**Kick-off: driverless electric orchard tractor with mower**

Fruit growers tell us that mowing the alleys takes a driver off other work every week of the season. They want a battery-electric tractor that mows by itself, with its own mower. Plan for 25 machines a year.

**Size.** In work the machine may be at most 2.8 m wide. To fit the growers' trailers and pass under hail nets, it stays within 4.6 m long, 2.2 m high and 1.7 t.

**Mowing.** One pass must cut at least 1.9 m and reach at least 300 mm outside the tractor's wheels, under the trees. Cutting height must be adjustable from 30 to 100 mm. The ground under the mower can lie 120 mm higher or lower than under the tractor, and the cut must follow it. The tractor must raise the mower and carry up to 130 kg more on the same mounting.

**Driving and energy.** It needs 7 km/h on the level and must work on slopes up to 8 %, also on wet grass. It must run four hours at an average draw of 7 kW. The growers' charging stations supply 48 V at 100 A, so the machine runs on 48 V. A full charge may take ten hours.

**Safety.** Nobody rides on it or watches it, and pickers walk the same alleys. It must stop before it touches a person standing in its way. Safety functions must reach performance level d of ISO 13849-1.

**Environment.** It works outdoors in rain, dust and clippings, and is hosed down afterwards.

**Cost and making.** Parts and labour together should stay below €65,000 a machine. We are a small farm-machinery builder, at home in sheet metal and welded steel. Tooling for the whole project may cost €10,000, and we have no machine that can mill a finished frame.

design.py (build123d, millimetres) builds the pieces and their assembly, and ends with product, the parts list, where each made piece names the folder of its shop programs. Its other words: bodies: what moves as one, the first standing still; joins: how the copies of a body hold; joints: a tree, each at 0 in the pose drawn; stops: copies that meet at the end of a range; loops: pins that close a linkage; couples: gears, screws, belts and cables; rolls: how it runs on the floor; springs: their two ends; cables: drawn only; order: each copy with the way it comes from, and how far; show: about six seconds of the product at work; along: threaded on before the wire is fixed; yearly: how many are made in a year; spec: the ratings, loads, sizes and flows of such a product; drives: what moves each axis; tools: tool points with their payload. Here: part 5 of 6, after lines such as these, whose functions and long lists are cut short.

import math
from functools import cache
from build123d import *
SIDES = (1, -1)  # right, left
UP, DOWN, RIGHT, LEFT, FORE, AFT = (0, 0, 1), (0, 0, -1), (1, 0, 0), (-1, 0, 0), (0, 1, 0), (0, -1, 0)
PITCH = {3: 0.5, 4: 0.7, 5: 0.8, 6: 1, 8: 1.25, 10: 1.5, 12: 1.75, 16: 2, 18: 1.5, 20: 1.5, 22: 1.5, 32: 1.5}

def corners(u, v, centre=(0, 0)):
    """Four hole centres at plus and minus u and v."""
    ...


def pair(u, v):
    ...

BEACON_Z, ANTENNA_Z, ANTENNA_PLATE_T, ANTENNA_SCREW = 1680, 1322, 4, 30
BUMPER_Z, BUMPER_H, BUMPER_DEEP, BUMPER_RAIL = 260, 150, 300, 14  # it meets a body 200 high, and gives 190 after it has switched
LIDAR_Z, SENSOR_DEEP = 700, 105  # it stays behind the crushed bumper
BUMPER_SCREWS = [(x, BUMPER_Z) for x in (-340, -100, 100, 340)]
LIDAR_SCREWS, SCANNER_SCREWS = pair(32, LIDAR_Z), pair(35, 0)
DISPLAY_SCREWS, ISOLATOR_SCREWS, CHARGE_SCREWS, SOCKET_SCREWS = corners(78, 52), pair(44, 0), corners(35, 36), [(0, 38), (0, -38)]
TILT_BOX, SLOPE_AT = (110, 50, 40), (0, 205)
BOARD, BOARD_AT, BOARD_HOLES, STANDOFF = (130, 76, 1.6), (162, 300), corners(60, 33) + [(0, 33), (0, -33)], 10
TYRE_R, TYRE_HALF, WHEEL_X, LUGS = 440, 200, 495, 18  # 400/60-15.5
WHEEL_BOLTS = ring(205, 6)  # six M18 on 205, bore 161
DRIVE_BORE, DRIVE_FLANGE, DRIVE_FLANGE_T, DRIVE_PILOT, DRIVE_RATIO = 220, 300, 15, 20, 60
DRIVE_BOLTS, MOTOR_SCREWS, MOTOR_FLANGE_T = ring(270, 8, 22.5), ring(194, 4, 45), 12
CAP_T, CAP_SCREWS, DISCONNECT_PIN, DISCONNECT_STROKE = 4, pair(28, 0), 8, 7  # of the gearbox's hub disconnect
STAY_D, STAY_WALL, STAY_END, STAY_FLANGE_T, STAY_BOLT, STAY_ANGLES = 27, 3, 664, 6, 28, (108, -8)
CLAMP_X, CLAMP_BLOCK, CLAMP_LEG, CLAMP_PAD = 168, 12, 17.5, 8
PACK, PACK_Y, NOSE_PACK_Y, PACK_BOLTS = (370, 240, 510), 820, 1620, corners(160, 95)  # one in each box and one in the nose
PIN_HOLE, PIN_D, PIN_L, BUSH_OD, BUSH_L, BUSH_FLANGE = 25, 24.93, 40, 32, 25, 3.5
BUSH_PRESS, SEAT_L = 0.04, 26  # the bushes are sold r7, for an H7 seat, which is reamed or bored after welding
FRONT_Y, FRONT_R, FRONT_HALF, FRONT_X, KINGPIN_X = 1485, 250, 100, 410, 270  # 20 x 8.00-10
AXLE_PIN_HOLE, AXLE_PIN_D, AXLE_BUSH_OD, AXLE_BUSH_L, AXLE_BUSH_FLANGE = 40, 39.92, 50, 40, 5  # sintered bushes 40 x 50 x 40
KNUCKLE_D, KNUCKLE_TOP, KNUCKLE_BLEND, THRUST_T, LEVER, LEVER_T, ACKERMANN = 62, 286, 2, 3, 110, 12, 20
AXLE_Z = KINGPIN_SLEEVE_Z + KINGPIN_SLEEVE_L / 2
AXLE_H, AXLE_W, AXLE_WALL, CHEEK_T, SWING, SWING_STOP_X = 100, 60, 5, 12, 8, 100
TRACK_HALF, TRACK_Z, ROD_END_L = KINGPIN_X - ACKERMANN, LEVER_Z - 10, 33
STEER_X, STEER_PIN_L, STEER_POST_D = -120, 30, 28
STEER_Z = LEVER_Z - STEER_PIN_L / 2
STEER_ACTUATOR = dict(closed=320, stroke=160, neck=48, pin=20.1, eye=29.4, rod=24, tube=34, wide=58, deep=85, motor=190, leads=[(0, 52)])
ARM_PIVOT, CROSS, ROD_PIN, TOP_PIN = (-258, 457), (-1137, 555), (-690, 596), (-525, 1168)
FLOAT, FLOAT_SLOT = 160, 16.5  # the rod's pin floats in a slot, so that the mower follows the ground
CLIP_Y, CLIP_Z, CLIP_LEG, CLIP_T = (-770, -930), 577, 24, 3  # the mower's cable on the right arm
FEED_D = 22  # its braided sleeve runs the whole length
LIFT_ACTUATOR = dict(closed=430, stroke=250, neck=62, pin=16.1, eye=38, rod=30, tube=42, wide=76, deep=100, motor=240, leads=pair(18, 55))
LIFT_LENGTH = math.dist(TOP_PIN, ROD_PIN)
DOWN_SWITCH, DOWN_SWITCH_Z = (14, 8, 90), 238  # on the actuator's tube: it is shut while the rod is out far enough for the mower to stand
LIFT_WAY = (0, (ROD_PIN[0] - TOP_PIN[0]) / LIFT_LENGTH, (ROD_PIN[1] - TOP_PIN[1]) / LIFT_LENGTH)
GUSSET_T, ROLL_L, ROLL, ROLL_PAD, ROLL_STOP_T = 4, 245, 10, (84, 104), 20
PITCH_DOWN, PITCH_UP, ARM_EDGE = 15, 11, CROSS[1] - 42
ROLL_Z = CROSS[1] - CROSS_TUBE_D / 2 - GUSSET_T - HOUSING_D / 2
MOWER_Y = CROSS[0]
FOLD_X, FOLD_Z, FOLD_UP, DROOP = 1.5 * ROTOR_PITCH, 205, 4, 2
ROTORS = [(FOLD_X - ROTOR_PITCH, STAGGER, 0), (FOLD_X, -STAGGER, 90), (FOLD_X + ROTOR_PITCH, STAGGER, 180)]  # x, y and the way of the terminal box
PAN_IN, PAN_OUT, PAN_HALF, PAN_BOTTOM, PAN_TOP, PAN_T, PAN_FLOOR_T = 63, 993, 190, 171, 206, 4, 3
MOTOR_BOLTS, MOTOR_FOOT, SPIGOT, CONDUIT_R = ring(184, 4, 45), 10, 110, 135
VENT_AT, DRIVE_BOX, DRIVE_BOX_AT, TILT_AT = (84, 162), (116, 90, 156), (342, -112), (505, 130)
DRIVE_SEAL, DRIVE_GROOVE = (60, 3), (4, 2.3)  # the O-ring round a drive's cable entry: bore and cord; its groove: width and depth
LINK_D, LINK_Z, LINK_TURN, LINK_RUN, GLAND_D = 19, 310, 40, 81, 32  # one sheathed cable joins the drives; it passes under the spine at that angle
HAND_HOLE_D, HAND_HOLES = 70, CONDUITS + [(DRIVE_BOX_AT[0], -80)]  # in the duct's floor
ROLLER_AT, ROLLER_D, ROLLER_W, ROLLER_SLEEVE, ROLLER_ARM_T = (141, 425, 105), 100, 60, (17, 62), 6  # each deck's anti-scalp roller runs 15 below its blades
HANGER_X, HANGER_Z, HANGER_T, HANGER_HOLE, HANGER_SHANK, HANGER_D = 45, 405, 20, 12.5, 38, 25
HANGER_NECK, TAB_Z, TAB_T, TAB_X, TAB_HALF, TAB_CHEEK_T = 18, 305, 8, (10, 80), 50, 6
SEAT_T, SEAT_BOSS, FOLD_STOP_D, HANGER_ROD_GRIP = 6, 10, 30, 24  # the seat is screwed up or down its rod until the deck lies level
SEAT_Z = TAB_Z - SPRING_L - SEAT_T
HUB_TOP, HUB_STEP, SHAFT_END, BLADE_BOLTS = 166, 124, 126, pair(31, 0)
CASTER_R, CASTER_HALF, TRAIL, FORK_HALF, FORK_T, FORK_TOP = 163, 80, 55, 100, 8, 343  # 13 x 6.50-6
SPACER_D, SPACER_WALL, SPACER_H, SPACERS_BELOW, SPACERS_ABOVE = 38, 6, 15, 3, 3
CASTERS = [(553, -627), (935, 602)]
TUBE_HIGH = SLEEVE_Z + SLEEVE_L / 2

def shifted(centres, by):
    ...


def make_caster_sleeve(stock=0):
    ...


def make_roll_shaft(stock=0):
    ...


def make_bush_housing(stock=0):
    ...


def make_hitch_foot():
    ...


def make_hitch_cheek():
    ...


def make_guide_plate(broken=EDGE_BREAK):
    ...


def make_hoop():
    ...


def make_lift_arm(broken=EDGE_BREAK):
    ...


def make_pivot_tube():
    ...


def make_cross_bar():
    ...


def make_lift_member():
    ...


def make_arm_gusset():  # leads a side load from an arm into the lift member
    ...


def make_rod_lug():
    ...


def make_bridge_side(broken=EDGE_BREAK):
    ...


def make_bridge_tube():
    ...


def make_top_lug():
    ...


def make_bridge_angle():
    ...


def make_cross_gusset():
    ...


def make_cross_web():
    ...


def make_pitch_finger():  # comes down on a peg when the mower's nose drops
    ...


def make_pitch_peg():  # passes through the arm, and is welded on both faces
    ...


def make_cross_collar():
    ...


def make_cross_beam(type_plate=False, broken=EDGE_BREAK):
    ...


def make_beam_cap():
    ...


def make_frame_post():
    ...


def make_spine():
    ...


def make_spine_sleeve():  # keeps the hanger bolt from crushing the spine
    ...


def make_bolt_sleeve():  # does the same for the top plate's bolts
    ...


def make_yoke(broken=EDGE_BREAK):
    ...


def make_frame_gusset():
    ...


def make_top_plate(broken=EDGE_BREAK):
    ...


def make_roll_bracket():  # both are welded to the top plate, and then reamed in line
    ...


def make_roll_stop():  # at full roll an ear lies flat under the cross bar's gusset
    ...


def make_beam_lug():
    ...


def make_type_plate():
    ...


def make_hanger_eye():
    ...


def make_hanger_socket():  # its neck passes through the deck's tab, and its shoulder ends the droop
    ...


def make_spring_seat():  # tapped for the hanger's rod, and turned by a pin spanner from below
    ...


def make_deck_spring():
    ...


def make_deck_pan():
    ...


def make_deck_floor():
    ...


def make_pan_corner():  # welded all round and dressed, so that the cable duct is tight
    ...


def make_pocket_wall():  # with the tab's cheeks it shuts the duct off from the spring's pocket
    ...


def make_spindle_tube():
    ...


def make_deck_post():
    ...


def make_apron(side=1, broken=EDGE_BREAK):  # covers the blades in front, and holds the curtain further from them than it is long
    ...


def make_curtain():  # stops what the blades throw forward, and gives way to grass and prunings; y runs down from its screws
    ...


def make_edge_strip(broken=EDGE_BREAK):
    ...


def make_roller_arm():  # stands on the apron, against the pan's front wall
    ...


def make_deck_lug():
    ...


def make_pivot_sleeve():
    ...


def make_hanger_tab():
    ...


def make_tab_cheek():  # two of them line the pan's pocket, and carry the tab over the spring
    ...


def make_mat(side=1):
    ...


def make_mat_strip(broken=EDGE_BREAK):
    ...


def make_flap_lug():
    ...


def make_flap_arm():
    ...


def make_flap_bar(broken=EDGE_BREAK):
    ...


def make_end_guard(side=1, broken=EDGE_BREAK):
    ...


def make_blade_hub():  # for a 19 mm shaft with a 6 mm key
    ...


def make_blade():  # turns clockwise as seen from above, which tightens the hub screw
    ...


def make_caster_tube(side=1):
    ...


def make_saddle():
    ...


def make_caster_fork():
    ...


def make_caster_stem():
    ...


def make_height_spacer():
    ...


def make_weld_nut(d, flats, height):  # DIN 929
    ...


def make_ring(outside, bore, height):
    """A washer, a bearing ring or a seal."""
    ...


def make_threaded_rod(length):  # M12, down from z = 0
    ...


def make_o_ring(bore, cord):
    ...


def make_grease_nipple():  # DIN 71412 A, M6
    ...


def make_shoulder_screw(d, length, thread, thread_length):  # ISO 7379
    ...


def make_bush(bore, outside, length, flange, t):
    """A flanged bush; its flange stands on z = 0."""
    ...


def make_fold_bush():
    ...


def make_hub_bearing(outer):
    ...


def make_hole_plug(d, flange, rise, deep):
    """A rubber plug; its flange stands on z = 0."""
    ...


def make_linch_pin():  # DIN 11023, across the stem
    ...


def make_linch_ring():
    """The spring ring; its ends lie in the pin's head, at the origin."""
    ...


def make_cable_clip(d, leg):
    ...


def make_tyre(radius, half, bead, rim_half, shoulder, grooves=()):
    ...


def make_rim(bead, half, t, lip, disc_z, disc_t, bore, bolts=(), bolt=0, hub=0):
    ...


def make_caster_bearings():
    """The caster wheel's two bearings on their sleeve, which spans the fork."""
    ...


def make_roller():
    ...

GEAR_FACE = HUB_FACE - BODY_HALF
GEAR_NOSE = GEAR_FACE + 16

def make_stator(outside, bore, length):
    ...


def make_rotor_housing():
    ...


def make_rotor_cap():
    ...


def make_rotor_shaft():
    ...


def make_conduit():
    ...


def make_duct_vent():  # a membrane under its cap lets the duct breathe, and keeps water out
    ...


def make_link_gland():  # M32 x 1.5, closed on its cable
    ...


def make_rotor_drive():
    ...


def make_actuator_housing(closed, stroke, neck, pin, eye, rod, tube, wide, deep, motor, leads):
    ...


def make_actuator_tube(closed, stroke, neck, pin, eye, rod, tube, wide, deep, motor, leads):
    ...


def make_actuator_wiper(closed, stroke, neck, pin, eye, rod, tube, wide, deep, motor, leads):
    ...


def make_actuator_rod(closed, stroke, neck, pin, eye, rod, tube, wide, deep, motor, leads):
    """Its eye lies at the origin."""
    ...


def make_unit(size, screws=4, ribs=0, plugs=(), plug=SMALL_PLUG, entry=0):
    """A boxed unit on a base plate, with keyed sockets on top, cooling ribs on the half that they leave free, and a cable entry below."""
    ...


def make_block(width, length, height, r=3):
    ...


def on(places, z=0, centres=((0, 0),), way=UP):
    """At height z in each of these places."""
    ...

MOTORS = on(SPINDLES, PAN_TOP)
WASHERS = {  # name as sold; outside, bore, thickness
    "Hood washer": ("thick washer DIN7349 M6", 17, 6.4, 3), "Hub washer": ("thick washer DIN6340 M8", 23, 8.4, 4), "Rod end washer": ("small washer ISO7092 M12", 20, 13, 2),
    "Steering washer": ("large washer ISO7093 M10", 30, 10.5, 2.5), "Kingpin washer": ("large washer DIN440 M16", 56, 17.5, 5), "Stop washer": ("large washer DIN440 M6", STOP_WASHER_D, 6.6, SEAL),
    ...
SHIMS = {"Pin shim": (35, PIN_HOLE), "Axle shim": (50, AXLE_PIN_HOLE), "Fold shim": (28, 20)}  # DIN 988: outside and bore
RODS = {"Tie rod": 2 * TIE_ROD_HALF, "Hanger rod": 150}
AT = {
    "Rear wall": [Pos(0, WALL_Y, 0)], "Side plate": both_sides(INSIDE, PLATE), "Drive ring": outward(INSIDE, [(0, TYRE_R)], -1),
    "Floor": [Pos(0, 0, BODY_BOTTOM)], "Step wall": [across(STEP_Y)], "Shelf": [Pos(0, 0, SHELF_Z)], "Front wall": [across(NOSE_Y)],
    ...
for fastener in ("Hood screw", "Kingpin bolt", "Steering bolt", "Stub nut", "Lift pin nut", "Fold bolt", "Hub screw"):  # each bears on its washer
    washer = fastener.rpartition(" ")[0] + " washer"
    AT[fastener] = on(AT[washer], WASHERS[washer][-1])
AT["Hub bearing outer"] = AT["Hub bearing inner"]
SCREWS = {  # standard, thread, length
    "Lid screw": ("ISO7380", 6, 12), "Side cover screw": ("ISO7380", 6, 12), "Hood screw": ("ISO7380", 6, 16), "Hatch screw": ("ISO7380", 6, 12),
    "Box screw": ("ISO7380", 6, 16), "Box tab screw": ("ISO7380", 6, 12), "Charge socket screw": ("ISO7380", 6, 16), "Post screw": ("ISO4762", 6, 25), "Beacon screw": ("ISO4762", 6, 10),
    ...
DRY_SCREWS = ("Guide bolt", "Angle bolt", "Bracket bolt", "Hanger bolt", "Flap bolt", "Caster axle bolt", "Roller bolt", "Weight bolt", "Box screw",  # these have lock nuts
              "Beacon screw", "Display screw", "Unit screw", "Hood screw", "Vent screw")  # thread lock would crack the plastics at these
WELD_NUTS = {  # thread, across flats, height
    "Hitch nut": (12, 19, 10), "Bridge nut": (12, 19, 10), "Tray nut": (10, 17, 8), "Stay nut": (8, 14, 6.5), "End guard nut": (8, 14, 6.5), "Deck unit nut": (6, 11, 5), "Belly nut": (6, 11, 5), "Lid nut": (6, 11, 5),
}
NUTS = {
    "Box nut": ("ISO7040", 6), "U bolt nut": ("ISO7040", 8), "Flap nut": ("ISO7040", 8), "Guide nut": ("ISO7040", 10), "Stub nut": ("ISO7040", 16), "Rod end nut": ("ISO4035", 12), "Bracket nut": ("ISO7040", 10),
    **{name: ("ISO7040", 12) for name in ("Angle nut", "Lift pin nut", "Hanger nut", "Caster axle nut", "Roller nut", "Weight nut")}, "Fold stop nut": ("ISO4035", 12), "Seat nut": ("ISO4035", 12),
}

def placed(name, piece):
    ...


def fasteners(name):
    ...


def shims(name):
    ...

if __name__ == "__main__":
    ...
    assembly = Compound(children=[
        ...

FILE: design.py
        *placed("Tie rod", make_threaded_rod(RODS["Tie rod"])),  # Tie rod
        *placed("Hitch foot", make_hitch_foot()),  # Hitch foot
        *placed("Hitch cheek", make_hitch_cheek()),  # Hitch cheek
        *fasteners("Cheek bolt"),  # Cheek bolt
        *placed("Guide plate", make_guide_plate()),  # Guide plate
        *placed("Hoop", make_hoop()),  # Hoop
        *fasteners("Guide bolt"),  # Guide bolt
        *fasteners("Guide nut"),  # Guide nut
        *fasteners("Hitch bolt"),  # Hitch bolt
        *placed("Hitch nut", make_weld_nut(*WELD_NUTS["Hitch nut"])),  # Hitch nut
        *placed("Lift arm", make_lift_arm()),  # Lift arm
        *placed("Pivot tube", make_pivot_tube()),  # Pivot tube
        *placed("Lift member", make_lift_member()),  # Lift member
        *placed("Arm gusset", make_arm_gusset()),  # Arm gusset
        *placed("Rod lug", make_rod_lug()),  # Rod lug
        *placed("Arm bush housing", make_bush_housing()),  # Arm bush housing
        *placed("Cross bush housing", make_bush_housing()),  # Cross bush housing
        *placed("Cross bar", make_cross_bar()),  # Cross bar
        *placed("Cross web", make_cross_web()),  # Cross web
        *placed("Pitch finger", make_pitch_finger()),  # Pitch finger
        *placed("Pitch peg", make_pitch_peg()),  # Pitch peg
        *placed("Cross gusset", make_cross_gusset()),  # Cross gusset
        *placed("Cross collar", make_cross_collar()),  # Cross collar
        *placed("Roll shaft", make_roll_shaft()),  # Roll shaft
        *placed("Arm bush", make_bush(25, BUSH_OD + BUSH_PRESS, BUSH_L, 39, BUSH_FLANGE)),  # Arm bush
        *placed("Cross bush", make_bush(25, BUSH_OD + BUSH_PRESS, BUSH_L, 39, BUSH_FLANGE)),  # Cross bush
        *placed("Axle bush", make_bush(AXLE_PIN_HOLE, AXLE_BUSH_OD + 1.25 * BUSH_PRESS, AXLE_BUSH_L, 60, AXLE_BUSH_FLANGE)),  # Axle bush
        *placed("Caster bush", make_bush(25, BUSH_OD + BUSH_PRESS, BUSH_L, 39, BUSH_FLANGE)),  # Caster bush
        *placed("Bridge side", make_bridge_side()),  # Bridge side
        *placed("Bridge tube", make_bridge_tube()),  # Bridge tube
        *placed("Top lug", make_top_lug()),  # Top lug
        *placed("Bridge angle", make_bridge_angle()),  # Bridge angle
        *fasteners("Angle bolt"),  # Angle bolt
        *fasteners("Angle nut"),  # Angle nut
        *fasteners("Bridge bolt"),  # Bridge bolt
        *placed("Bridge nut", make_weld_nut(*WELD_NUTS["Bridge nut"])),  # Bridge nut
        *placed("Lift actuator housing", make_actuator_housing(**LIFT_ACTUATOR)),  # Lift actuator housing
        *placed("Lift actuator tube", make_actuator_tube(**LIFT_ACTUATOR)),  # Lift actuator tube
        *placed("Lift actuator wiper", make_actuator_wiper(**LIFT_ACTUATOR)),  # Lift actuator wiper
        *placed("Lift actuator rod", make_actuator_rod(**LIFT_ACTUATOR)),  # Lift actuator rod
        *placed("Deck down switch", make_block(*DOWN_SWITCH, 1)),  # Deck down switch
        *placed("Cable clip", make_cable_clip(FEED_D, CLIP_LEG)),  # Cable clip
        *fasteners("Clip screw"),  # Clip screw
        *placed("Lift pin", make_shoulder_screw(16, 60, 12, 18)),  # Lift pin
        *fasteners("Lift pin washer"),  # Lift pin washer
        *placed("Front beam", make_cross_beam()),  # Front beam
        *placed("Rear beam", make_cross_beam(type_plate=True)),  # Rear beam
        *placed("Beam cap", make_beam_cap()),  # Beam cap
        *placed("Frame post", make_frame_post()),  # Frame post
        *placed("Spine", make_spine()),  # Spine
        *placed("Frame gusset", make_frame_gusset()),  # Frame gusset
        *placed("Yoke", make_yoke()),  # Yoke
        *placed("Bolt sleeve", make_bolt_sleeve()),  # Bolt sleeve
        *placed("Top plate", make_top_plate()),  # Top plate
        *placed("Roll bracket", make_roll_bracket()),  # Roll bracket
        *placed("Roll stop", make_roll_stop()),  # Roll stop
        *fasteners("Bracket bolt"),  # Bracket bolt
        *fasteners("Bracket nut"),  # Bracket nut
        *placed("Beam lug", make_beam_lug()),  # Beam lug
        *placed("Fold bush", make_fold_bush()),  # Fold bush
        *placed("Grease nipple", make_grease_nipple()),  # Grease nipple
        *placed("Link clip", make_cable_clip(LINK_D, LINK_D + 2)),  # Link clip
        *fasteners("Link clip screw"),  # Link clip screw
        *placed("Type plate", make_type_plate()),  # Type plate
        *fasteners("Type plate screw"),  # Type plate screw
        *placed("Spine sleeve", make_spine_sleeve()),  # Spine sleeve
        *placed("Hanger eye", make_hanger_eye()),  # Hanger eye
        *placed("Hanger socket", make_hanger_socket()),  # Hanger socket
        *placed("Hanger rod", make_threaded_rod(RODS["Hanger rod"])),  # Hanger rod
        *fasteners("Fold stop"),  # Fold stop
        *fasteners("Fold stop nut"),  # Fold stop nut
        *placed("Spring seat", make_spring_seat()),  # Spring seat
        *fasteners("Seat nut"),  # Seat nut
        *placed("Deck spring", make_deck_spring()),  # Deck spring
        *fasteners("Hanger bolt"),  # Hanger bolt
        *fasteners("Hanger nut"),  # Hanger nut
        *placed("Deck pan", make_deck_pan()),  # Deck pan
        *placed("Deck floor", make_deck_floor()),  # Deck floor
        *placed("Pan corner", make_pan_corner()),  # Pan corner
        *placed("Pocket wall", make_pocket_wall()),  # Pocket wall
        *placed("Spindle tube", make_spindle_tube()),  # Spindle tube
        *placed("Deck plug", make_hole_plug(HAND_HOLE_D, HAND_HOLE_D + 10, 3, PAN_FLOOR_T)),  # Deck plug
        *placed("Deck post", make_deck_post()),  # Deck post
        *placed("Hanger tab", make_hanger_tab()),  # Hanger tab
        *placed("Tab cheek", make_tab_cheek()),  # Tab cheek

        *placed("Right apron", make_apron(1)),  # Right apron
        *placed("Left apron", make_apron(-1)),  # Left apron
        *placed("Curtain", make_curtain()),  # Curtain
        *fasteners("Edge spacer"),  # Edge spacer
        *placed("Edge strip", make_edge_strip()),  # Edge strip
        *fasteners("Edge screw"),  # Edge screw
        *placed("Roller arm", make_roller_arm()),  # Roller arm
        *placed("Roller", make_roller()),  # Roller
        *placed("Roller sleeve", make_ring(ROLLER_SLEEVE[0], 12.2, ROLLER_SLEEVE[1])),  # Roller sleeve
        *fasteners("Roller bolt"),  # Roller bolt
        *fasteners("Roller nut"),  # Roller nut
        *placed("Deck lug", make_deck_lug()),  # Deck lug
        *placed("Pivot sleeve", make_pivot_sleeve()),  # Pivot sleeve
        *shims("Fold shim"),  # Fold shim
        *fasteners("Fold washer"),  # Fold washer
        *placed("Right caster tube", make_caster_tube(1)),  # Right caster tube
        *placed("Left caster tube", make_caster_tube(-1)),  # Left caster tube
        *placed("Caster sleeve", make_caster_sleeve()),  # Caster sleeve
        *placed("Saddle", make_saddle()),  # Saddle
        *placed("Right mat", make_mat(1)),  # Right mat
        *placed("Left mat", make_mat(-1)),  # Left mat
        *placed("Mat strip", make_mat_strip()),  # Mat strip
        *fasteners("Mat bolt"),  # Mat bolt
        *placed("Flap lug", make_flap_lug()),  # Flap lug
        *placed("Flap arm", make_flap_arm()),  # Flap arm
        *placed("Flap bar", make_flap_bar()),  # Flap bar
        *fasteners("Flap bolt"),  # Flap bolt
        *fasteners("Flap nut"),  # Flap nut
        *placed("Right end guard", make_end_guard(1)),  # Right end guard
        *placed("Left end guard", make_end_guard(-1)),  # Left end guard
        *fasteners("End guard bolt"),  # End guard bolt
        *placed("End guard nut", make_weld_nut(*WELD_NUTS["End guard nut"])),  # End guard nut
        *placed("Rotor motor housing", make_rotor_housing()),  # Rotor motor housing
        *placed("Rotor motor cap", make_rotor_cap()),  # Rotor motor cap
        *placed("Rotor motor stator", make_stator(154, 82, 70)),  # Rotor motor stator
        *placed("Rotor motor shaft", make_rotor_shaft()),  # Rotor motor shaft
        *placed("Rotor motor bearing", make_ring(52, 25, 15)),  # Rotor motor bearing
        *fasteners("Rotor motor bolt"),  # Rotor motor bolt
        *placed("Conduit", make_conduit()),  # Conduit
        *placed("Duct vent", make_duct_vent()),  # Duct vent
        *placed("Rotor drive", make_rotor_drive()),  # Rotor drive
        *placed("Drive seal", make_o_ring(*DRIVE_SEAL)),  # Drive seal
        *placed("Link gland", make_link_gland()),  # Link gland
        *placed("Tilt sensor", make_unit(TILT_BOX, 2)),  # Tilt sensor
        *fasteners("Deck unit screw"),  # Deck unit screw
        *placed("Deck unit nut", make_weld_nut(*WELD_NUTS["Deck unit nut"])),  # Deck unit nut
        *placed("Blade hub", make_blade_hub()),  # Blade hub
        *fasteners("Hub washer"),  # Hub washer
        *placed("Blade", make_blade()),  # Blade
        *fasteners("Blade bolt"),  # Blade bolt
        *placed("Caster fork", make_caster_fork()),  # Caster fork
        *placed("Caster stem", make_caster_stem()),  # Caster stem
        *placed("Height spacer", make_height_spacer()),  # Height spacer
        *placed("Linch pin", make_linch_pin()),  # Linch pin
        *placed("Linch ring", make_linch_ring()),  # Linch ring
        *placed("Caster tyre", make_tyre(CASTER_R, CASTER_HALF, 76, 57, 42)),  # Caster tyre
        *placed("Caster rim", make_rim(76, 57, 2, 10, -2, 4, 35, hub=60)),  # Caster rim
        *placed("Caster bearings", make_caster_bearings()),  # Caster bearings
        *fasteners("Caster axle bolt"),  # Caster axle bolt
        *fasteners("Caster axle nut"),  # Caster axle nut
        *fasteners("Hood screw"),  # Hood screw
        *fasteners("Kingpin bolt"),  # Kingpin bolt
        *fasteners("Steering bolt"),  # Steering bolt
        *fasteners("Stub nut"),  # Stub nut
        *fasteners("Lift pin nut"),  # Lift pin nut
        *fasteners("Fold bolt"),  # Fold bolt
        *fasteners("Hub screw"),  # Hub screw
        *placed("Hub bearing outer", make_hub_bearing(outer=True)),  # Hub bearing outer
    ])


def every(piece, k=None, shares=2):
    """The names of a piece's copies, or of the k-th share of them (0: right, 1: left)."""
    count = len(AT[piece])
    first, last = (0, count) if k is None else (k * count // shares, (k + 1) * count // shares)
    return [f"{piece}-{i + 1}" for i in range(first, last)]


def share(pieces, k=None, shares=2):
    return [name for piece in pieces.split(", ") for name in every(piece, k, shares)]


def one(piece, k=0):
    return f"{piece}-{k + 1}"


def made(names, material, finish, folder=None):
    return {name: {"folder": folder or name.lower().replace(" ", "_"), "material": material, "finish": finish} for name in names.split(", ")}


def unit(bought, *parts):
    """The pieces of a bought unit: name, material, finish, grams and further words."""
    return {name: {"bought": bought, "material": material, "finish": finish, "grams": grams, **(more[0] if more else {})} for name, material, finish, grams, *more in parts}


def threads(d, centres, start, end, male=False):
    return {"threads": [{"male": male, "d": d, "pitch": PITCH[d], "from": [x, y, start], "to": [x, y, end]} for x, y in centres]}


def threads_fore(d, centres, depth):
    return {"threads": [{"male": False, "d": d, "pitch": PITCH[d], "from": [x, 0, z], "to": [x, depth, z]} for x, z in centres]}


GREY, DARK, GREEN, LIME, BLACK, WHITE = "#566066 paint", "#434c54 paint", "#27a872 paint", "#d3de4e paint", "#1d1d20 paint", "#f1f1ec paint"
S235, S355, DC01, ZINC, AXIS = "mild steel S235", "structural steel S355", "steel DC01", "zinc steel", [(0, 0)]
U_LEG = STAY_D / 2 + CLAMP_BLOCK + CLAMP_PAD + 13
PIECES = {
    **made("Rear wall, Side plate, Shelf, Axle cheek, Swing stop, Nose lug, Eye tie, Antenna tie, Post foot, Beacon pole, Antenna post, Stay flange, Stay tube", S355, GREY),
    **made("Drive ring, Floor, Step wall, Front wall, Axle brace, Top frame, Belly cover, Hatch, Antenna plate, Tray, Tray cleat, Right tray side, Left tray side, Board shelf, Scanner bracket, Pack cone, Nose weight", S235, GREY),
    **made("Lid, Lid hatch, Side cover", DC01, GREY), **made("Right box cover, Left box cover, Box rear, Box heel, Box front", DC01, GREEN), **made("Box tab", S235, GREEN),
    **made("Hood", "ASA", "#35bd8c plastic"), **made("Name plate, Type plate", "stainless steel 304", "stainless steel"),
    **made("Top gasket, Side gasket, Hatch gasket, Belly gasket, Lid hatch gasket, Slot seal", "foam", "black rubber"), **made("Stop board", "FR4", "green"),
    **made("Axle beam, Axle boss, Actuator lug, Actuator post, Right lever, Left lever, Kingpin sleeve, Axle pin, Pin flag", S355, DARK), **made("Kingpin, Stub axle", "alloy steel 42CrMo4", DARK),
    **made("Front hub, Track rod, Bearing spacer, Pivot sleeve, Spring seat", S355, ZINC), **made("Deck spring", "spring steel", BLACK), **made("Pivot pin, Cardan pin", "steel C45", BLACK), **made("Blade hub", "steel C45", ZINC),
    **made("Hitch foot, Hitch cheek, Guide plate, Hoop, Lift arm, Arm gusset, Lift member, Rod lug, Bridge side, Bridge tube, Top lug, Pivot tube, Pitch peg, Hanger eye, Hanger socket", S355, DARK), **made("Bridge angle", S235, DARK),
    **made("Arm bush housing", S355, DARK, "bush_housing"), **made("Cross bush housing", S355, BLACK, "bush_housing"), **made("Cross bar, Cross web, Cross gusset, Cross collar, Pitch finger, Roll shaft, Caster stem, Caster fork", S355, BLACK),
    **made("Front beam, Rear beam, Beam cap, Frame post, Spine, Spine sleeve, Bolt sleeve, Frame gusset, Beam lug, Saddle", S235, LIME),
    **made("Yoke, Top plate, Roll bracket, Roll stop, Right caster tube, Left caster tube", S355, LIME), **made("Caster sleeve", S355, LIME, "sleeve"),
    **made("Deck pan, Right apron, Left apron, Hanger tab, Tab cheek, Roller arm", S355, DARK), **made("Deck floor, Pan corner, Pocket wall, Spindle tube, Deck post, Deck lug, Mat strip, Edge strip, Flap lug, Flap arm, Flap bar", S235, DARK), **made("Right end guard, Left end guard", S355, "#7d828a paint"),
    **made("Right mat, Left mat, Curtain", "rubber EPDM", "#3a3a3c rubber"), **made("Blade", "wear steel 450 HB", BLACK), **made("Height spacer", S235, BLACK), **made("Bridge keeper", S355, GREY),
    **{name: {"bought": f"{standard} M{d}x{length}" + ("" if name in DRY_SCREWS else ", thread lock"), "finish": ZINC} for name, (standard, d, length) in SCREWS.items()},
    **{name: {"bought": f"{standard} M{d}"} for name, (standard, d) in NUTS.items()},
    **{name: {"bought": f"hexagon weld nut DIN929 M{d}", "material": "steel", "finish": "steel", **threads(d, AXIS, 0, height)} for name, (d, _, height) in WELD_NUTS.items()},
    **{name: {"bought": sold, "material": "steel", "finish": ZINC} for name, (sold, *_) in WASHERS.items()},
    **{name: {"bought": f"stainless shim rings DIN988 {bore} x {outside}, packed to suit", "material": "stainless steel", "finish": "stainless steel"} for name, (outside, bore) in SHIMS.items()},
    **{name: {"bought": f"ROD M12x{length}, thread lock", "finish": ZINC} for name, length in RODS.items()},
    "Drive seal": {"bought": "ORING {}x{}".format(*DRIVE_SEAL), "material": "rubber NBR", "finish": "black rubber"},
    **unit("straight cone-head grease nipple M6, zinc plated", ("Grease nipple", "zinc steel", ZINC, 3.1, threads(6, AXIS, -5.5, 0, True))),
    **unit("anti-scalp roller 100 x 60 on a steel sleeve, bore 12", ("Roller", "HDPE", "black plastic", 400), ("Roller sleeve", "zinc steel", ZINC, 55)),
    **unit("wheel bolt M18 x 1.5 x 28, class 10.9", ("Wheel bolt", "steel", ZINC, 110, threads(18, AXIS, 0, -28, True))),
    **unit("socket shoulder bolt, shank 16 by 60, thread M12, zinc flake", ("Lift pin", "steel", ZINC, 145, threads(12, AXIS, -60, -78, True))),
    **unit("knob screw M6 x 12", ("Hatch knob", "PA6", "black plastic", 12, threads(6, AXIS, 0, -12, True))),
    **unit("high-tensile eye bolt M16, grade 8, 1000 kg in any direction, zinc flake", ("Eye bolt", "forged alloy steel", ZINC, 273, threads(16, AXIS, 0, -27, True))),
    **unit("U bolt M8 for 27 mm tube", ("U bolt", "steel", ZINC, 58, threads(8, pair(CLAMP_LEG, 0), -U_LEG, 22 - U_LEG, True))),
    **unit("mudguard saddle for 27 mm tube", ("Clamp block", "PA6", "#3c4248 plastic", 25)),
    **unit("linch pin clip, 6 mm, with snap ring", ("Linch pin", "steel", "blackened steel", 14), ("Linch ring", "spring steel", "blackened steel", 4, {"flexible": True})),
    **unit("male-female hexagon standoff M3 x 10 + 6", ("Standoff", "brass", "brass", 2, {"threads": threads(3, AXIS, 0, -6, True)["threads"] + threads(3, AXIS, STANDOFF, STANDOFF - 6)["threads"]})),
    **unit("flanged sintered bush 25 x 32 x 25, flange 39 x 3.5", *[(name, "sintered bronze SINT-A50, oil-soaked", "bronze", 61) for name in ("Arm bush", "Cross bush", "Caster bush")]),
    **unit("flanged sintered bush 40 x 50 x 40, flange 60 x 5", ("Axle bush", "sintered bronze SINT-A50, oil-soaked", "bronze", 215)),
    **unit("flanged plain bush 20 x 23 x 16.5, flange 30, plastic, with grease hole", ("Fold bush", "acetal (POM)", "black plastic", 3)),
    **unit("sealed ball bearing 6206-2RS, 30 x 62 x 16", ("Hub bearing inner", "bearing steel", "steel", 95), ("Hub bearing outer", "bearing steel", "steel", 105)),
    **unit("sealed steering rod end, M12 shank, 12 mm ball", ("Rod end body", "zinc steel", ZINC, 59, {"threads": [{"male": True, "d": 12, "pitch": 1.75, "from": [54, 0, 0], "to": [21, 0, 0]}]}), ("Rod end ball", "bearing steel", "chrome", 26)),
    **unit("traction wheel 400/60-15.5 with lugged tyre, six bolts on 205", ("Rear tyre", "rubber", "black rubber", 46000), ("Rear rim", "steel", "#c9ccce paint", 24000)),
    **unit("wheel 20 x 8.00-10 with ribbed tyre, four bolts on 100", ("Front tyre", "rubber", "black rubber", 6000), ("Front rim", "steel", "#c9ccce paint", 4500)),
    **unit("pneumatic wheel 13 x 6.50-6 with ball bearings and sleeve, bore 12", ("Caster tyre", "rubber", "black rubber", 2300), ("Caster rim", "steel", "#b9bcbe paint", 1300), ("Caster bearings", "steel", BLACK, 600)),
    **unit("moulded mudguard 440 wide for 880 mm tyres", ("Mudguard", "HDPE", "#26252b plastic", 3000)),
    **unit("two-stage planetary wheel gearbox 60:1, 2500 N m, with taper roller bearings 30214 and a hub disconnect for towing",
           ("Gearbox housing", "cast iron", BLACK, 24000, threads(8, MOTOR_SCREWS, -DRIVE_PILOT, 18 - DRIVE_PILOT)), ("Gearbox hub", "steel", "steel", 22000, {"threads": threads(18, WHEEL_BOLTS, GEAR_FACE, GEAR_FACE - 20)["threads"] + threads(6, CAP_SCREWS, GEAR_NOSE, GEAR_NOSE - 12)["threads"]}),
           ("Disconnect cap", "steel", ZINC, 150), ("Disconnect pin", "steel", "steel", 70),
           ("Gearbox sun", "steel", "steel", 800), ("Wheel bearing", "bearing steel", "steel", 1250), ("Wheel seal", "rubber NBR", "black rubber", 300)),
    **unit("brushless traction motor 48 V 5 kW, 3000 rpm, 16 N m, with 32 N m spring-applied holding brake 24 V 38 W and a safety encoder with two outputs",
           ("Traction motor housing", "aluminium", "aluminium", 4200), ("Traction motor stator", "electrical steel", "copper", 7500), ("Traction motor rotor", "steel", "steel", 5400), ("Traction motor bearing", "bearing steel", "steel", 130),
           ("Traction brake", "steel", BLACK, 3300), ("Brake disc", "steel", "steel", 300), ("Traction encoder", "aluminium", "black plastic", 150)),
    **unit("brushless wash-down motor 48 V 1.1 kW, 3000 rpm, 3.5 N m, with Hall sensors and encoder, IP66",
           ("Rotor motor housing", "steel", WHITE, 7000), ("Rotor motor cap", "steel", WHITE, 700), ("Rotor motor stator", "electrical steel", "copper", 5500),
           ("Rotor motor shaft", "steel", "steel", 3300, threads(8, AXIS, SHAFT_END - PAN_TOP, SHAFT_END - PAN_TOP + 20)), ("Rotor motor bearing", "bearing steel", "steel", 130)),
    **unit("electric linear actuator 24 V, 10 kN, 20 mm/s, stroke 250, with load brake, limit switches, position encoder and a two-channel magnetic position switch, IP66",
           ("Lift actuator housing", "aluminium", "#302e32 paint", 4600), ("Lift actuator tube", "aluminium", "aluminium", 1500), ("Lift actuator wiper", "PA6", "#55555a plastic", 60), ("Lift actuator rod", "stainless steel", "chrome", 1200),
           ("Deck down switch", "PA6", "black plastic", 20)),
    **unit("electric linear actuator 24 V, 6 kN, 35 mm/s, stroke 160, with load brake, limit switches and absolute encoder, IP66",
           ("Steering actuator housing", "aluminium", "#302e32 paint", 3000), ("Steering actuator tube", "aluminium", "aluminium", 800), ("Steering actuator wiper", "PA6", "#55555a plastic", 40), ("Steering actuator rod", "stainless steel", "chrome", 700)),
    **unit("LiFePO4 battery pack 51.2 V 230 Ah, 250 A, with management unit, fuse, protection, thermistors and lifting ears, IP65",
           ("Battery case", "steel", BLACK, 20500, threads(10, PACK_BOLTS, 0, 17)), ("Battery lid", "steel", BLACK, 2800), ("Battery module", "lithium cells", "#2d62b0 plastic", 36000), ("Battery manager", "aluminium", "aluminium", 3000)),
    **unit("traction inverter 48 V 250 A with CAN, safe torque off and brake output, IP65", ("Inverter", "aluminium", "aluminium", 3200)),
    **unit("safety controller 24 V, PL d, with two-channel inputs, safe speed and direction, monitored start, feedback loop and delayed outputs, IP65", ("Safety controller", "aluminium", "#e8c020 paint", 900)),
    **unit("cabinet filter fan 24 V 25 W, 200 m3/h, with thermostat and rain hood, IP55", ("Filter fan", "ABS", "grey plastic", 1300)),
    **unit("cabinet outlet filter with rain hood, IP55", ("Outlet filter", "ABS", "grey plastic", 350)),
    **unit("contactor box 48 V 600 A with two contactors and their mirror contacts, fuses, precharge and insulation monitor", ("Contactor box", "aluminium", "#e07820 plastic", 6500)),
    **unit("DC converter 48 V to 24 V, 1000 W", ("Converter", "aluminium", "aluminium", 1800)),
    **unit("sealed lead buffer battery 24 V 3.5 Ah in a carrier, with fuses", ("Small battery", "ABS", "black plastic", 2600)),
    **unit("vehicle controller 24 V with CAN and two 30 A bridges", ("Vehicle controller", "aluminium", BLACK, 900)),
    **unit("navigation computer 24 V 40 W with inertial sensor", ("Navigation computer", "aluminium", BLACK, 1900)),
    **unit("RTK satellite receiver", ("RTK receiver", "aluminium", "aluminium", 300)), **unit("LTE modem with two-channel radio stop receiver", ("Modem", "ABS", "grey plastic", 250)),
    **unit("three-channel motor drive 48 V 3 x 40 A with CAN, two-channel safe stop and dynamic brake, IP67",
           ("Rotor drive", "aluminium", "#8d949b paint", 2200, {"threads": [{"male": False, "d": GLAND_D, "pitch": PITCH[GLAND_D], **{end: [run - DRIVE_BOX[0] / 2, 0, LINK_Z - PAN_TOP] for end, run in (("from", 0), ("to", 12))}}]})),
    **unit("tilt sensor with CAN in a box, IP67", ("Tilt sensor", "aluminium", DARK, 300)),
    **unit("two-axis safety inclinometer 24 V, PL d, in a box, IP67", ("Slope sensor", "aluminium", "#e8c020 paint", 300)),
    **unit("flexible conduit with M20 gland", ("Conduit", "PA6", "black plastic", 30, threads(20, AXIS, 0, -8, True))),
    **unit("membrane breather vent M20 x 1.5, IP68", ("Duct vent", "PA6", "black plastic", 30, threads(20, AXIS, 0, -6, True))),
    **unit("nylon cable gland M32 x 1.5 for a tapped entry, cable 19 mm, IP68", ("Link gland", "PA6", "black plastic", 32, threads(GLAND_D, AXIS, 0, -9, True))),
    **unit("rubber-lined P clip 22 mm", ("Cable clip", "zinc steel", ZINC, 14)), **unit("rubber-lined P clip 19 mm", ("Link clip", "zinc steel", ZINC, 12)),
    **unit("split rubber grommet 20 mm for a 6 mm lead", ("Lead grommet", "rubber EPDM", "black rubber", 5)),
    **unit("rubber grommet 20 mm", ("Grommet", "rubber", "black rubber", 3)), **unit("rubber grommet 70 mm", ("Shelf grommet", "rubber", "black rubber", 18)),
    **unit("rubber sleeve grommet 14 mm", ("Post grommet", "rubber", "black rubber", 2.5)), **unit("rubber tube plug for 27 x 3 tube", ("Stay cap", "rubber EPDM", "#566066 rubber", 4)),
    **unit("split rubber cable seal for a 70 mm hole", ("Nose seal", "rubber EPDM", "black rubber", 55)), **unit("split rubber cable seal for a 70 mm hole and battery leads", ("Pack seal", "rubber EPDM", "black rubber", 50)),
    **unit("rubber blanking plug 70 mm", ("Deck plug", "rubber EPDM", "black rubber", 30)), **unit("rubber blanking plug 14 mm", ("Lid plug", "rubber EPDM", "black rubber", 2.4)),
    **unit("rubber blanking plug 6.5 mm", ("Wall plug", "rubber EPDM", "black rubber", 0.3)), **unit("push-on edge seal for 2 mm sheet, cut to length", ("Box seal", "rubber EPDM", "black rubber", 25)),
    **unit("push-on edge seal for 2 mm sheet, 300 long", ("Box rear seal", "rubber EPDM", "black rubber", 13)),
    **unit("touch display 5 inch 24 V with CAN, IP67", ("Display", "PC", "black plastic", 550, threads(4, DISPLAY_SCREWS, 0, 8)), ("Display glass", "glass", "#8fb89a plastic", 30)),
    **unit("mushroom emergency stop, 40 mm red head, for a 22 mm hole, two break contacts", ("Emergency stop body", "PA6", "black plastic", 42, threads(22, AXIS, 0, -14, True)), ("Emergency stop head", "PA6", "red plastic", 14)),
    **unit("flush stainless start button with light ring 24 V, for a 22 mm hole", ("Start button", "stainless steel", "stainless steel", 35, threads(22, AXIS, 0, -14, True))),
    **unit("panel nut M22 x 1.5", ("Button nut", "PA6", "grey plastic", 4, threads(22, AXIS, 0, 6))),
    **unit("two-pole battery isolator switch 48 V 500 A", ("Isolator", "PA6", "black plastic", 600, threads(5, ISOLATOR_SCREWS, 0, 12))),
    **unit("charging socket 48 V 100 A with flap", ("Charge socket", "PA6", "black plastic", 400)),
    **unit("heavy-duty connector 48 V 250 A with signal contacts and locking lever", ("Implement socket", "aluminium", "#8d949b paint", 200), ("Implement plug", "aluminium", "#8d949b paint", 280)),
    **unit("LED beacon 24 V 20 W, pole mount", ("Beacon base", "PC", "#2c2c32 plastic", 600, {"threads": [{"male": False, "d": 6, "pitch": 1, "from": [0, 20, 9], "to": [0, 11.1, 9]}]}), ("Beacon lens", "PC", "#ff8a14 plastic", 220)),
    **unit("multi-band satellite antenna with adapter", ("Antenna", "ASA", "white plastic", 420), ("Antenna base", "aluminium", "#e0a020 paint", 170, threads(5, corners(ANTENNA_SCREW, ANTENNA_SCREW), 0, 12))),
    **unit("obstacle lidar 24 V 8 W", ("Lidar", "aluminium", BLACK, 900, threads_fore(6, shifted(LIDAR_SCREWS, (0, -LIDAR_Z)), 14)), ("Lidar window", "PC", "#202838 plastic", 300)),
    **unit("outdoor safety laser scanner 24 V 10 W, PL d, protective field 4 m over 275 degrees, IP67",
           ("Safety scanner", "aluminium", "#e8c020 paint", 1100, threads_fore(6, SCANNER_SCREWS, 14)), ("Scanner window", "PC", "#202838 plastic", 200)),
    **unit("pressure-sensitive safety bumper 1020 x 150 x 300, two channels",
           ("Bumper rail", "aluminium", "aluminium", 3200, threads_fore(6, shifted(BUMPER_SCREWS, (0, -BUMPER_Z)), BUMPER_RAIL)), ("Safety edge", "foam", "black rubber", 3600)),
}

HANDS, ENDS = ("right", "left"), ("rear", "front")
STEERING_STUD, PACK_PARTS = "Actuator post, Steering washer, Steering bolt", "Battery case, Battery lid, Battery module, Battery manager"
BODIES = {"chassis": ["Rear wall-1"]}
BODIES["front axle"] = share("Axle beam, Axle boss, Kingpin sleeve, Actuator lug, Axle bush") + share(STEERING_STUD, 0)
BODIES["track rod"] = share("Track rod, Rod end body, Rod end nut")
BODIES["steering case"] = share("Steering actuator housing, Steering actuator tube, Steering actuator wiper")
BODIES["steering rod"] = share("Steering actuator rod")
BODIES["lift arms"] = share("Lift arm, Arm gusset, Pivot tube, Lift member, Rod lug, Pitch peg, Arm bush housing, Arm bush, Cable clip, Clip screw, Tie rod") + share("Cardan pin, Cardan pin screw", 0) + every("Pin shim", 1, 3)
BODIES["float pin"] = share("Lift pin, Lift pin washer, Lift pin nut", 1)
BODIES["lift case"] = share("Lift actuator housing, Lift actuator tube, Lift actuator wiper, Deck down switch")
BODIES["lift rod"] = share("Lift actuator rod")
BODIES["cardan cross"] = share("Cross bar, Cross bush housing, Cross web, Cross gusset, Cross collar, Pitch finger, Roll shaft, Cross bush")
BODIES["mower frame"] = share("Front beam, Rear beam, Beam cap, Frame post, Spine, Frame gusset, Yoke, Top plate, Roll bracket, Roll stop, Bolt sleeve, Bracket bolt, Bracket nut, Beam lug, Fold bush, Type plate, Type plate screw, "
                              "Grease nipple, Link clip, Link clip screw, Spine sleeve, Hanger eye, Hanger socket, Hanger rod, Fold stop, Fold stop nut, Spring seat, Seat nut, Deck spring, Hanger bolt, Hanger nut")
BODIES["mower frame"] += share("Cardan pin, Cardan pin screw", 1) + every("Pin shim", 2, 3)


def hinge(name, parent, child, point, axis, span=None, **more):
    return {"name": name, "type": "hinge", "on": parent, "moves": child, "at": list(point), "axis": list(axis), **({"range": span} if span else {}), **more}


STEER_CLOSED = STEER_ACTUATOR["closed"] - (KINGPIN_X - STEER_X)
LIFT_CLOSED = round(LIFT_ACTUATOR["closed"] - LIFT_LENGTH)
TAUT, FLOATING = {"lift": 0, "float.slide": 0}, {"lift": FLOAT / 2, "float.slide": FLOAT / 2}
HANGING = {**TAUT, "right fold": DROOP, "left fold": DROOP}
RAISED = {**HANGING, "lift": -130, "deck pitch": PITCH_UP}
HIGHEST = {**TAUT, "lift": LIFT_CLOSED, "deck pitch": 4.5}  # with more pitch the yoke meets an arm before the roll stop acts, and at full pitch it holds the mower level
JOINTS = [
    hinge("axle swing", "chassis", "front axle", (0, FRONT_Y, AXLE_Z), FORE, [-SWING, SWING], holds_by="load"),
    hinge("steering case swing", "front axle", "steering case", (STEER_X, FRONT_Y + LEVER, STEER_Z), UP),
    {"name": "steering", "type": "slide", "on": "steering case", "moves": "steering rod", "at": [KINGPIN_X, FRONT_Y + LEVER, STEER_Z], "axis": RIGHT, "range": [STEER_CLOSED, STEER_CLOSED + STEER_ACTUATOR["stroke"]]},
    hinge("arm pivot", "chassis", "lift arms", (0, *ARM_PIVOT), RIGHT),
    hinge("lift case swing", "chassis", "lift case", (0, *TOP_PIN), RIGHT),
    {"name": "lift", "type": "slide", "on": "lift case", "moves": "lift rod", "at": [0, *ROD_PIN], "axis": LIFT_WAY, "range": [LIFT_CLOSED, LIFT_CLOSED + LIFT_ACTUATOR["stroke"]],
     "after": {"float.slide": 0}},  # only a hanging mower keeps the pin at the slot's top; once the casters stand, the pin runs down the slot
    # As drawn the slack is just taken up. To mow, the actuator runs out half the slot, and the arms float 150 mm up and down at the cross.
    {"name": "float", "type": "turn-slide", "on": "lift arms", "moves": "float pin", "at": [0, *ROD_PIN], "axis": LIFT_WAY, "about": RIGHT, "range": {"slide": [0, FLOAT]}, "holds_by": "load"},
    hinge("deck pitch", "lift arms", "cardan cross", (0, *CROSS), RIGHT, [-PITCH_DOWN, PITCH_UP], holds_by="load", after={**TAUT, "lift": LIFT_CLOSED}),
    hinge("deck roll", "cardan cross", "mower frame", (0, MOWER_Y, ROLL_Z), FORE, [-ROLL, ROLL], holds_by="load", after={**HANGING, **HIGHEST}),
]
STOPS = [{"joint": "axle swing", "at": -s * SWING, "between": ["Axle beam-1", one("Swing stop", k)]} for k, s in enumerate(SIDES)]
STOPS += [{"joint": "deck roll", "at": s * ROLL, "between": ["Roll stop-1", "Cross gusset-1"]} for s in SIDES]
STOPS += [{"joint": "deck pitch", "at": -PITCH_DOWN, "between": ["Pitch finger-1", "Pitch peg-1"]}, {"joint": "deck pitch", "at": PITCH_UP, "between": ["Yoke-1", "Lift arm-1"]}]
STOPS += [{"joint": "float.slide", "at": end, "between": ["Lift pin-2", "Rod lug-1"]} for end in (0, FLOAT)]
COUPLES, WHEELS, SPRINGS = [], [], []
DRIVES = [
    {"joint": "lift", "by": ["Lift actuator housing-1", "Lift actuator rod-1"], "rated": 10000, "peak": 12000, "speed": 20, "brake": True},
    {"joint": "steering", "by": ["Steering actuator housing-1", "Steering actuator rod-1"], "rated": 6000, "peak": 7000, "speed": 35, "brake": True},
]
for k, (s, h) in enumerate(zip(SIDES, HANDS)):
    H = h.capitalize()
    BODIES[f"{h} rear wheel"] = share("Gearbox hub, Disconnect cap, Disconnect pin, Disconnect screw, Rear rim, Rear tyre, Wheel bolt", k)
    BODIES[f"{h} motor rotor"] = share("Traction motor rotor, Brake disc, Gearbox sun", k)
    BODIES[f"{h} knuckle"] = share("Kingpin, Stub axle, Thrust ring, Kingpin washer, Kingpin bolt, Bearing spacer, Hub bearing inner, Stub washer, Stub nut, Rod end ball, Rod end washer, Rod end bolt", k) + [f"{H} lever-1"] + share(STEERING_STUD, 1) * (s > 0)
    BODIES[f"{h} front wheel"] = share("Front hub, Hub bearing outer, Front rim, Front tyre, Front wheel bolt", k)
    BODIES[f"{h} deck"] = share(f"{H} caster tube, {H} apron, {H} mat, {H} end guard") + share(
        "Deck pan, Deck floor, Spindle tube, Deck plug, Deck post, End guard nut, Deck unit nut, Hanger tab, Tab cheek, Deck lug, Pivot sleeve, Fold washer, Fold bolt, Caster sleeve, Caster bush, Saddle, Mat strip, Mat bolt, Flap lug, Flap arm, Flap bar, Flap bolt, Flap nut, End guard bolt, "
        "Rotor motor housing, Rotor motor cap, Rotor motor stator, Rotor motor bearing, Rotor motor bolt, Conduit, Duct vent, Rotor drive, Drive seal, Link gland, Tilt sensor, Deck unit screw, "
        "Pan corner, Pocket wall, Fold shim, Curtain, Edge spacer, Edge strip, Edge screw, Roller arm, Roller sleeve, Roller bolt, Roller nut", k)
    BODIES[f"{h} roller"] = every("Roller", k)
    JOINTS += [
        hinge(f"{h} drive", "chassis", f"{h} rear wheel", (s * WHEEL_X, 0, TYRE_R), RIGHT),
        hinge(f"{h} motor", "chassis", f"{h} motor rotor", (s * 160, 0, TYRE_R), RIGHT),
        hinge(f"{h} kingpin", "front axle", f"{h} knuckle", (s * KINGPIN_X, FRONT_Y, AXLE_Z), UP),
        hinge(f"{h} front hub", f"{h} knuckle", f"{h} front wheel", (s * FRONT_X, FRONT_Y, FRONT_R), RIGHT),
        hinge(f"{h} fold", "mower frame", f"{h} deck", (s * FOLD_X, MOWER_Y, FOLD_Z), (0, s, 0), [-FOLD_UP, DROOP], holds_by="load", after=HIGHEST),
        hinge(f"{h} roller hub", f"{h} deck", f"{h} roller", (s * ROLLER_AT[0], MOWER_Y + ROLLER_AT[1], ROLLER_AT[2]), RIGHT),
    ]
    STOPS += [{"joint": f"{h} fold", "at": end, "between": [one("Hanger tab", k), one(piece, k)]} for end, piece in ((DROOP, "Hanger socket"), (-FOLD_UP, "Fold stop"))]
    SPRINGS.append({"copy": one("Deck spring", k), "from": ["mower frame", [s * HANGER_X, MOWER_Y, SEAT_Z + SEAT_T]], "to": [f"{h} deck", [s * HANGER_X, MOWER_Y, TAB_Z]]})
    COUPLES.append({"follows": f"{h} motor", "drive": f"{h} drive", "ratio": DRIVE_RATIO, "between": [one("Gearbox sun", k), one("Gearbox hub", k)], "unit": True})
    DRIVES.append({"joint": f"{h} drive", "by": [one("Traction motor stator", k), one("Traction motor rotor", k)], "rated": 900, "peak": 2000, "speed": 300, "brake": True})
    WHEELS += [[f"{h} drive", one("Rear tyre", k)], [f"{h} front hub", one("Front tyre", k)]]
    for i, (x, y, _) in enumerate(ROTORS, 3 * k):
        BODIES[f"rotor {i + 1}"] = share("Rotor motor shaft, Blade hub, Hub washer, Hub screw, Blade, Blade bolt", i, 6)
        JOINTS.append(hinge(f"blade {i + 1}", f"{h} deck", f"rotor {i + 1}", (s * x, MOWER_Y + s * y, PAN_TOP), UP))
        DRIVES.append({"joint": f"blade {i + 1}", "by": [one("Rotor motor stator", i), one("Rotor motor shaft", i)], "rated": 3.5, "peak": 5, "speed": 18000})  # the peak is what the drive's 40 A give
    for i, (end, (x, y)) in enumerate(zip(ENDS, CASTERS), 2 * k):
        caster = f"{h} {end} caster"
        BODIES[caster] = share("Caster fork, Caster stem, Height spacer, Linch pin, Linch ring, Caster bearings, Caster axle bolt, Caster axle nut", i, 4)
        BODIES[f"{caster} wheel"] = share("Caster tyre, Caster rim", i, 4)
        JOINTS += [hinge(f"{caster} swivel", f"{h} deck", caster, (s * x, MOWER_Y + y, TUBE_HIGH), UP), hinge(f"{caster} hub", caster, f"{caster} wheel", (s * x, MOWER_Y + y - TRAIL, CASTER_R), RIGHT)]
        WHEELS.append([f"{caster} hub", one("Caster tyre", i)])
JOINTS.append(hinge("track rod end", "right knuckle", "track rod", (TRACK_HALF, FRONT_Y - LEVER, TRACK_Z), UP))
LOOPS = [
    {"between": ["lift rod", "float pin"], "at": [0, *ROD_PIN], "axis": RIGHT},
    {"between": ["steering rod", "right knuckle"], "at": [KINGPIN_X, FRONT_Y + LEVER, STEER_Z], "axis": UP},
    {"between": ["track rod", "left knuckle"], "at": [-TRACK_HALF, FRONT_Y - LEVER, TRACK_Z], "axis": UP},
]


def joined(how, first, others):
    """One copy to many, or two lists copy by copy."""
    return [[a, b, how] for a, b in zip([first] * len(others) if isinstance(first, str) else first, others)]


def twice(names):
    return [name for name in names for _ in range(2)]


JOINS = [  # the welds are MAG fillets, plug welds at the packs' cones, and projection welds at the nuts; those round a deck's duct run unbroken
    *[j for plate in every("Side plate") for j in joined("weld", plate, share("Rear wall, Floor, Step wall, Shelf, Front wall, Eye tie, Antenna tie, Top frame"))],
    *joined("weld", every("Side plate"), every("Drive ring")), *joined("weld", "Rear wall-1", share("Floor, Eye tie, Hitch nut, Bridge nut")), *joined("weld", "Step wall-1", share("Floor, Shelf, Axle brace")),
    *joined("weld", "Shelf-1", share("Front wall, Axle cheek, Swing stop, Axle brace")), *joined("weld", twice(every("Swing stop")), every("Axle cheek") * 2),
    *joined("weld", "Top frame-1", share("Eye tie, Antenna tie, Front wall")), *joined("weld", "Antenna tie-1", every("Bridge keeper")), *joined("weld", "Floor-1", every("Belly nut")), ["Nose lug-1", "Front wall-1", "weld"],
    *joined("glue", share("Top frame, Side plate, Rear wall, Floor"), share("Top gasket, Side gasket, Hatch gasket, Belly gasket")),
    *joined("weld", "Lid-1", every("Lid nut")), ["Lid-1", "Lid hatch gasket-1", "glue"], *joined("glue", "Rear wall-1", every("Slot seal")), ["Side plate-1", "Board shelf-1", "weld"],
    *joined("weld", share("Front wall, Tray"), every("Scanner bracket")), *joined("weld", twice(share("Tray, Shelf")), every("Pack cone")), *joined("press", twice(share("Floor, Shelf")), every("Lead grommet")),
    *joined("press", share("Shelf, Side plate, Lid") + twice(["Rear wall-1"]), share("Nose seal, Pack seal, Lid plug, Wall plug")),
    ["Axle brace-1", "Axle cheek-1", "weld"], *joined("weld", every("Box front"), every("Box tab")),
    *[j for k, plate in enumerate(every("Side plate")) for j in joined("weld", ["Rear wall-1"] * 2 + [plate] * 6, share("Stay nut, Tray nut", k))],
    *joined("weld", every("Post foot"), share("Beacon pole, Antenna post")), ["Antenna post-1", "Antenna plate-1", "weld"],
    *joined("weld", twice(every("Tray")), every("Tray cleat")), *joined("weld", every("Tray"), share("Right tray side, Left tray side")),
    *joined("weld", share("Right box cover, Left box cover") * 3, share("Box rear, Box heel, Box front")), *joined("weld", every("Box rear"), every("Box heel")),
    *joined("glue", share("Right box cover, Left box cover, Box rear"), share("Box seal, Box rear seal")),
    *joined("weld", every("Stay flange"), every("Stay tube")), ["Grommet-1", "Rear wall-1", "press"],
    *joined("press", every("Stay tube"), every("Stay cap")), *joined("press", "Shelf-1", every("Shelf grommet")), *joined("press", share("Eye tie, Antenna tie"), every("Post grommet")),
    *joined("press", every("Gearbox sun"), every("Traction motor rotor")),  # 24 N7/k6; the key carries the torque
    *joined("weld", "Axle beam-1", share("Axle boss, Kingpin sleeve, Actuator lug")), *joined("weld", share("Actuator lug, Right lever"), every("Actuator post")),
    *joined("weld", every("Kingpin") * 2, share("Stub axle, Right lever, Left lever")), *joined("press", twice(share("Kingpin sleeve, Axle boss")), every("Axle bush")),
    *joined("press", twice(every("Front hub")), every("Hub bearing outer")), ["Axle pin-1", "Pin flag-1", "weld"],
    *joined("weld", every("Hitch foot"), every("Hitch cheek")), *joined("weld", "Hoop-1", every("Guide plate")),
    *joined("weld", every("Lift arm"), every("Arm bush housing")), *joined("weld", "Pivot tube-1", every("Arm bush housing")), *joined("weld", "Lift member-1", share("Lift arm, Rod lug, Arm gusset")),
    *joined("weld", every("Lift arm"), every("Arm gusset")),
    *joined("press", every("Arm bush housing"), every("Arm bush")), *joined("press", every("Cross bush housing") + twice(every("Roll shaft")), every("Cross bush")),
    *joined("weld", "Cross bar-1", share("Cross bush housing, Cross web, Cross gusset")), *joined("weld", "Cross gusset-1", share("Cross web, Cross collar, Roll shaft")), ["Cross collar-1", "Roll shaft-1", "weld"],
    *joined("weld", share("Pitch finger, Pitch peg"), share("Cross bush housing, Lift arm")), *joined("weld", "Bridge tube-1", share("Bridge side, Top lug")),
    *joined("weld", twice(share("Front beam, Rear beam")), every("Beam cap")), *joined("weld", share("Front beam, Rear beam") * 2, share("Frame post, Frame gusset")),
    *joined("weld", every("Frame post"), every("Frame gusset")), *joined("weld", "Spine-1", share("Frame post, Spine sleeve, Bolt sleeve")),
    ["Yoke-1", "Frame post-1", "weld"], *joined("weld", "Top plate-1", share("Roll bracket, Roll stop")),

    *joined("weld", share("Front beam, Rear beam, Rear beam, Front beam"), every("Beam lug")), *joined("press", every("Beam lug"), every("Fold bush")), *joined("weld", every("Hanger eye"), every("Hanger socket")),
    *[j for k, pan in enumerate(every("Deck pan")) for j in joined("weld", pan, share("Deck floor, Pan corner, Pocket wall, Spindle tube, Deck post, End guard nut, Deck unit nut, Tab cheek, Deck lug, Saddle, Flap lug, Roller arm", k))],
    *joined("weld", every("Deck pan"), share("Right apron, Left apron")), *joined("weld", twice(share("Hanger tab, Pocket wall")), every("Tab cheek") * 2),
    *joined("weld", twice(share("Right apron, Left apron")), every("Roller arm")),
    *[j for k, floor in enumerate(every("Deck floor")) for j in joined("weld", floor, share("Spindle tube, Deck post, Pan corner, Pocket wall, Tab cheek", k)) + joined("press", floor, every("Deck plug", k))],
    *joined("weld", twice(share("Right caster tube, Left caster tube")) * 2, share("Saddle, Caster sleeve")), *joined("press", twice(every("Caster sleeve")), every("Caster bush")),
    *joined("weld", twice(every("Flap bar")), every("Flap arm")), *joined("weld", every("Caster fork"), every("Caster stem")), *joined("snap", every("Linch ring"), every("Caster stem")),
]


def put(copies, way=None, travel=100):
    copies = [copies] if isinstance(copies, str) else copies
    return [{"put": copies, **({"from": list(way), "travel": travel} if way else {})}]


def slide(copies, *moves):
    return [{"put": [copies] if isinstance(copies, str) else copies, "path": [list(m) for m in moves]}]


def fit(pieces, k=None, shares=2, travel=60, back=False):
    """Puts copies in along their own axes, those that point the same way together."""
    steps = []
    for piece in pieces.split(", "):
        ways = {}
        for name in every(piece, k, shares):
            place = AT[piece][int(name.rpartition("-")[2]) - 1]
            ways.setdefault(tuple(round(-v if back else v, 4) + 0 for v in Plane(place).z_dir), []).append(name)
        steps += [step for way, names in ways.items() for step in put(names, way, travel)]
    return steps


def built(name, *steps):
    return [{"group": name, "steps": [step for some in steps for step in some]}]


def sided(steps):
    """The same steps on the right and on the left: steps(k, out, name of the side)."""
    return [step for k, s in enumerate(SIDES) for some in steps(k, (s, 0, 0), HANDS[k].capitalize()) for step in some]


def back(way):
    return tuple(-v for v in way)


def caster_steps(i):
    spacers = every("Height spacer", i, 4)
    return [*built(f"caster {i}", put(one("Caster fork", i)), put(one("Caster stem", i), UP), put(share("Caster tyre, Caster rim, Caster bearings", i, 4), DOWN, 300),
                   fit("Caster axle bolt, Caster axle nut", i, 4, 260), *[put(name, UP, 230) for name in spacers[:SPACERS_BELOW]]),
            *put(f"@caster {i}", DOWN, 250), *[step for name in spacers[SPACERS_BELOW:] for step in put(name, UP)], *put(share("Linch pin, Linch ring", i, 4), LEFT, 60)]


BOLT_WAYS = [tuple(round(v / 9, 2) for v in bolt.position - motor.position)[:2] + (0,) for motor in MOTORS for bolt in on([motor], 0, MOTOR_BOLTS)]  # out from under the cap
ORDER = [
    *put("Floor-1"), *fit("Belly nut"),
    *sided(lambda k, out, H: [built(f"{H} side", put(one("Side plate", k)), put([one("Drive ring", k), *every("Tray nut", k), *every("Stay nut", k)[2:]], back(out))), put(f"@{H} side", out)]),
    *built("wall", put("Rear wall-1"), fit("Hitch nut, Bridge nut"), sided(lambda k, out, H: [put(every("Stay nut", k)[:2], back(out))])),
    *put("Step wall-1", FORE), *put("@wall", AFT), *put("Shelf-1", UP, 600), *put("Board shelf-1", LEFT), *fit("Pack cone", 2, 3), *put("Front wall-1", FORE), *put("Nose lug-1", FORE), *put("Scanner bracket-1", AFT),
    *built("pedestal", put("Axle cheek-1"), put(every("Swing stop"), FORE), put("Axle cheek-2", FORE)), *put("@pedestal", DOWN, 400), *put("Axle brace-1", DOWN, 400),
    *built("tie", put("Antenna tie-1"), put(every("Bridge keeper"), DOWN)),
    *put("Eye tie-1", UP), *put("@tie", UP), *put("Top frame-1", UP), *put("Top gasket-1", UP), *put("Side gasket-1", RIGHT), *put("Side gasket-2", LEFT), *put("Hatch gasket-1", AFT), *put("Belly gasket-1", DOWN), *fit("Slot seal"),
    # drives
    *sided(lambda k, out, H: [built(f"{H} motor", put(share("Traction motor housing, Traction motor stator, Traction motor rotor, Traction motor bearing, Traction brake, Brake disc, Traction encoder", k)), put(one("Gearbox sun", k), out, 60)),
                              built(f"{H} drive", put(share("Gearbox housing, Gearbox hub, Wheel bearing, Wheel seal, Disconnect cap, Disconnect pin", k)), fit("Disconnect screw", k),
                                    put(f"@{H} motor", back(out), 160), fit("Traction motor screw", k, travel=220)),
                              put(f"@{H} drive", out, 300), fit("Drive bolt", k, travel=300)]),
    # the nose, while the way to its screws is free
    *fit("Shelf grommet, Lead grommet, Nose seal, Pack seal, Post grommet, Wall plug"), *put(share("Lidar, Lidar window"), FORE), *put(share("Safety scanner, Scanner window", 0, 3), RIGHT, 150), *fit("Scanner screw", 0, 3), *put(share("Bumper rail, Safety edge"), FORE),
    *slide(every("Nose screw")[:2], (0, -200, 0), (0, 0, 600)), *put(every("Nose screw")[2:], AFT, 60), *put(share(PACK_PARTS, 2, 3), UP, 650), *fit("Battery bolt", 2, 3), *fit("Filter fan, Outlet filter, Vent screw", travel=100),
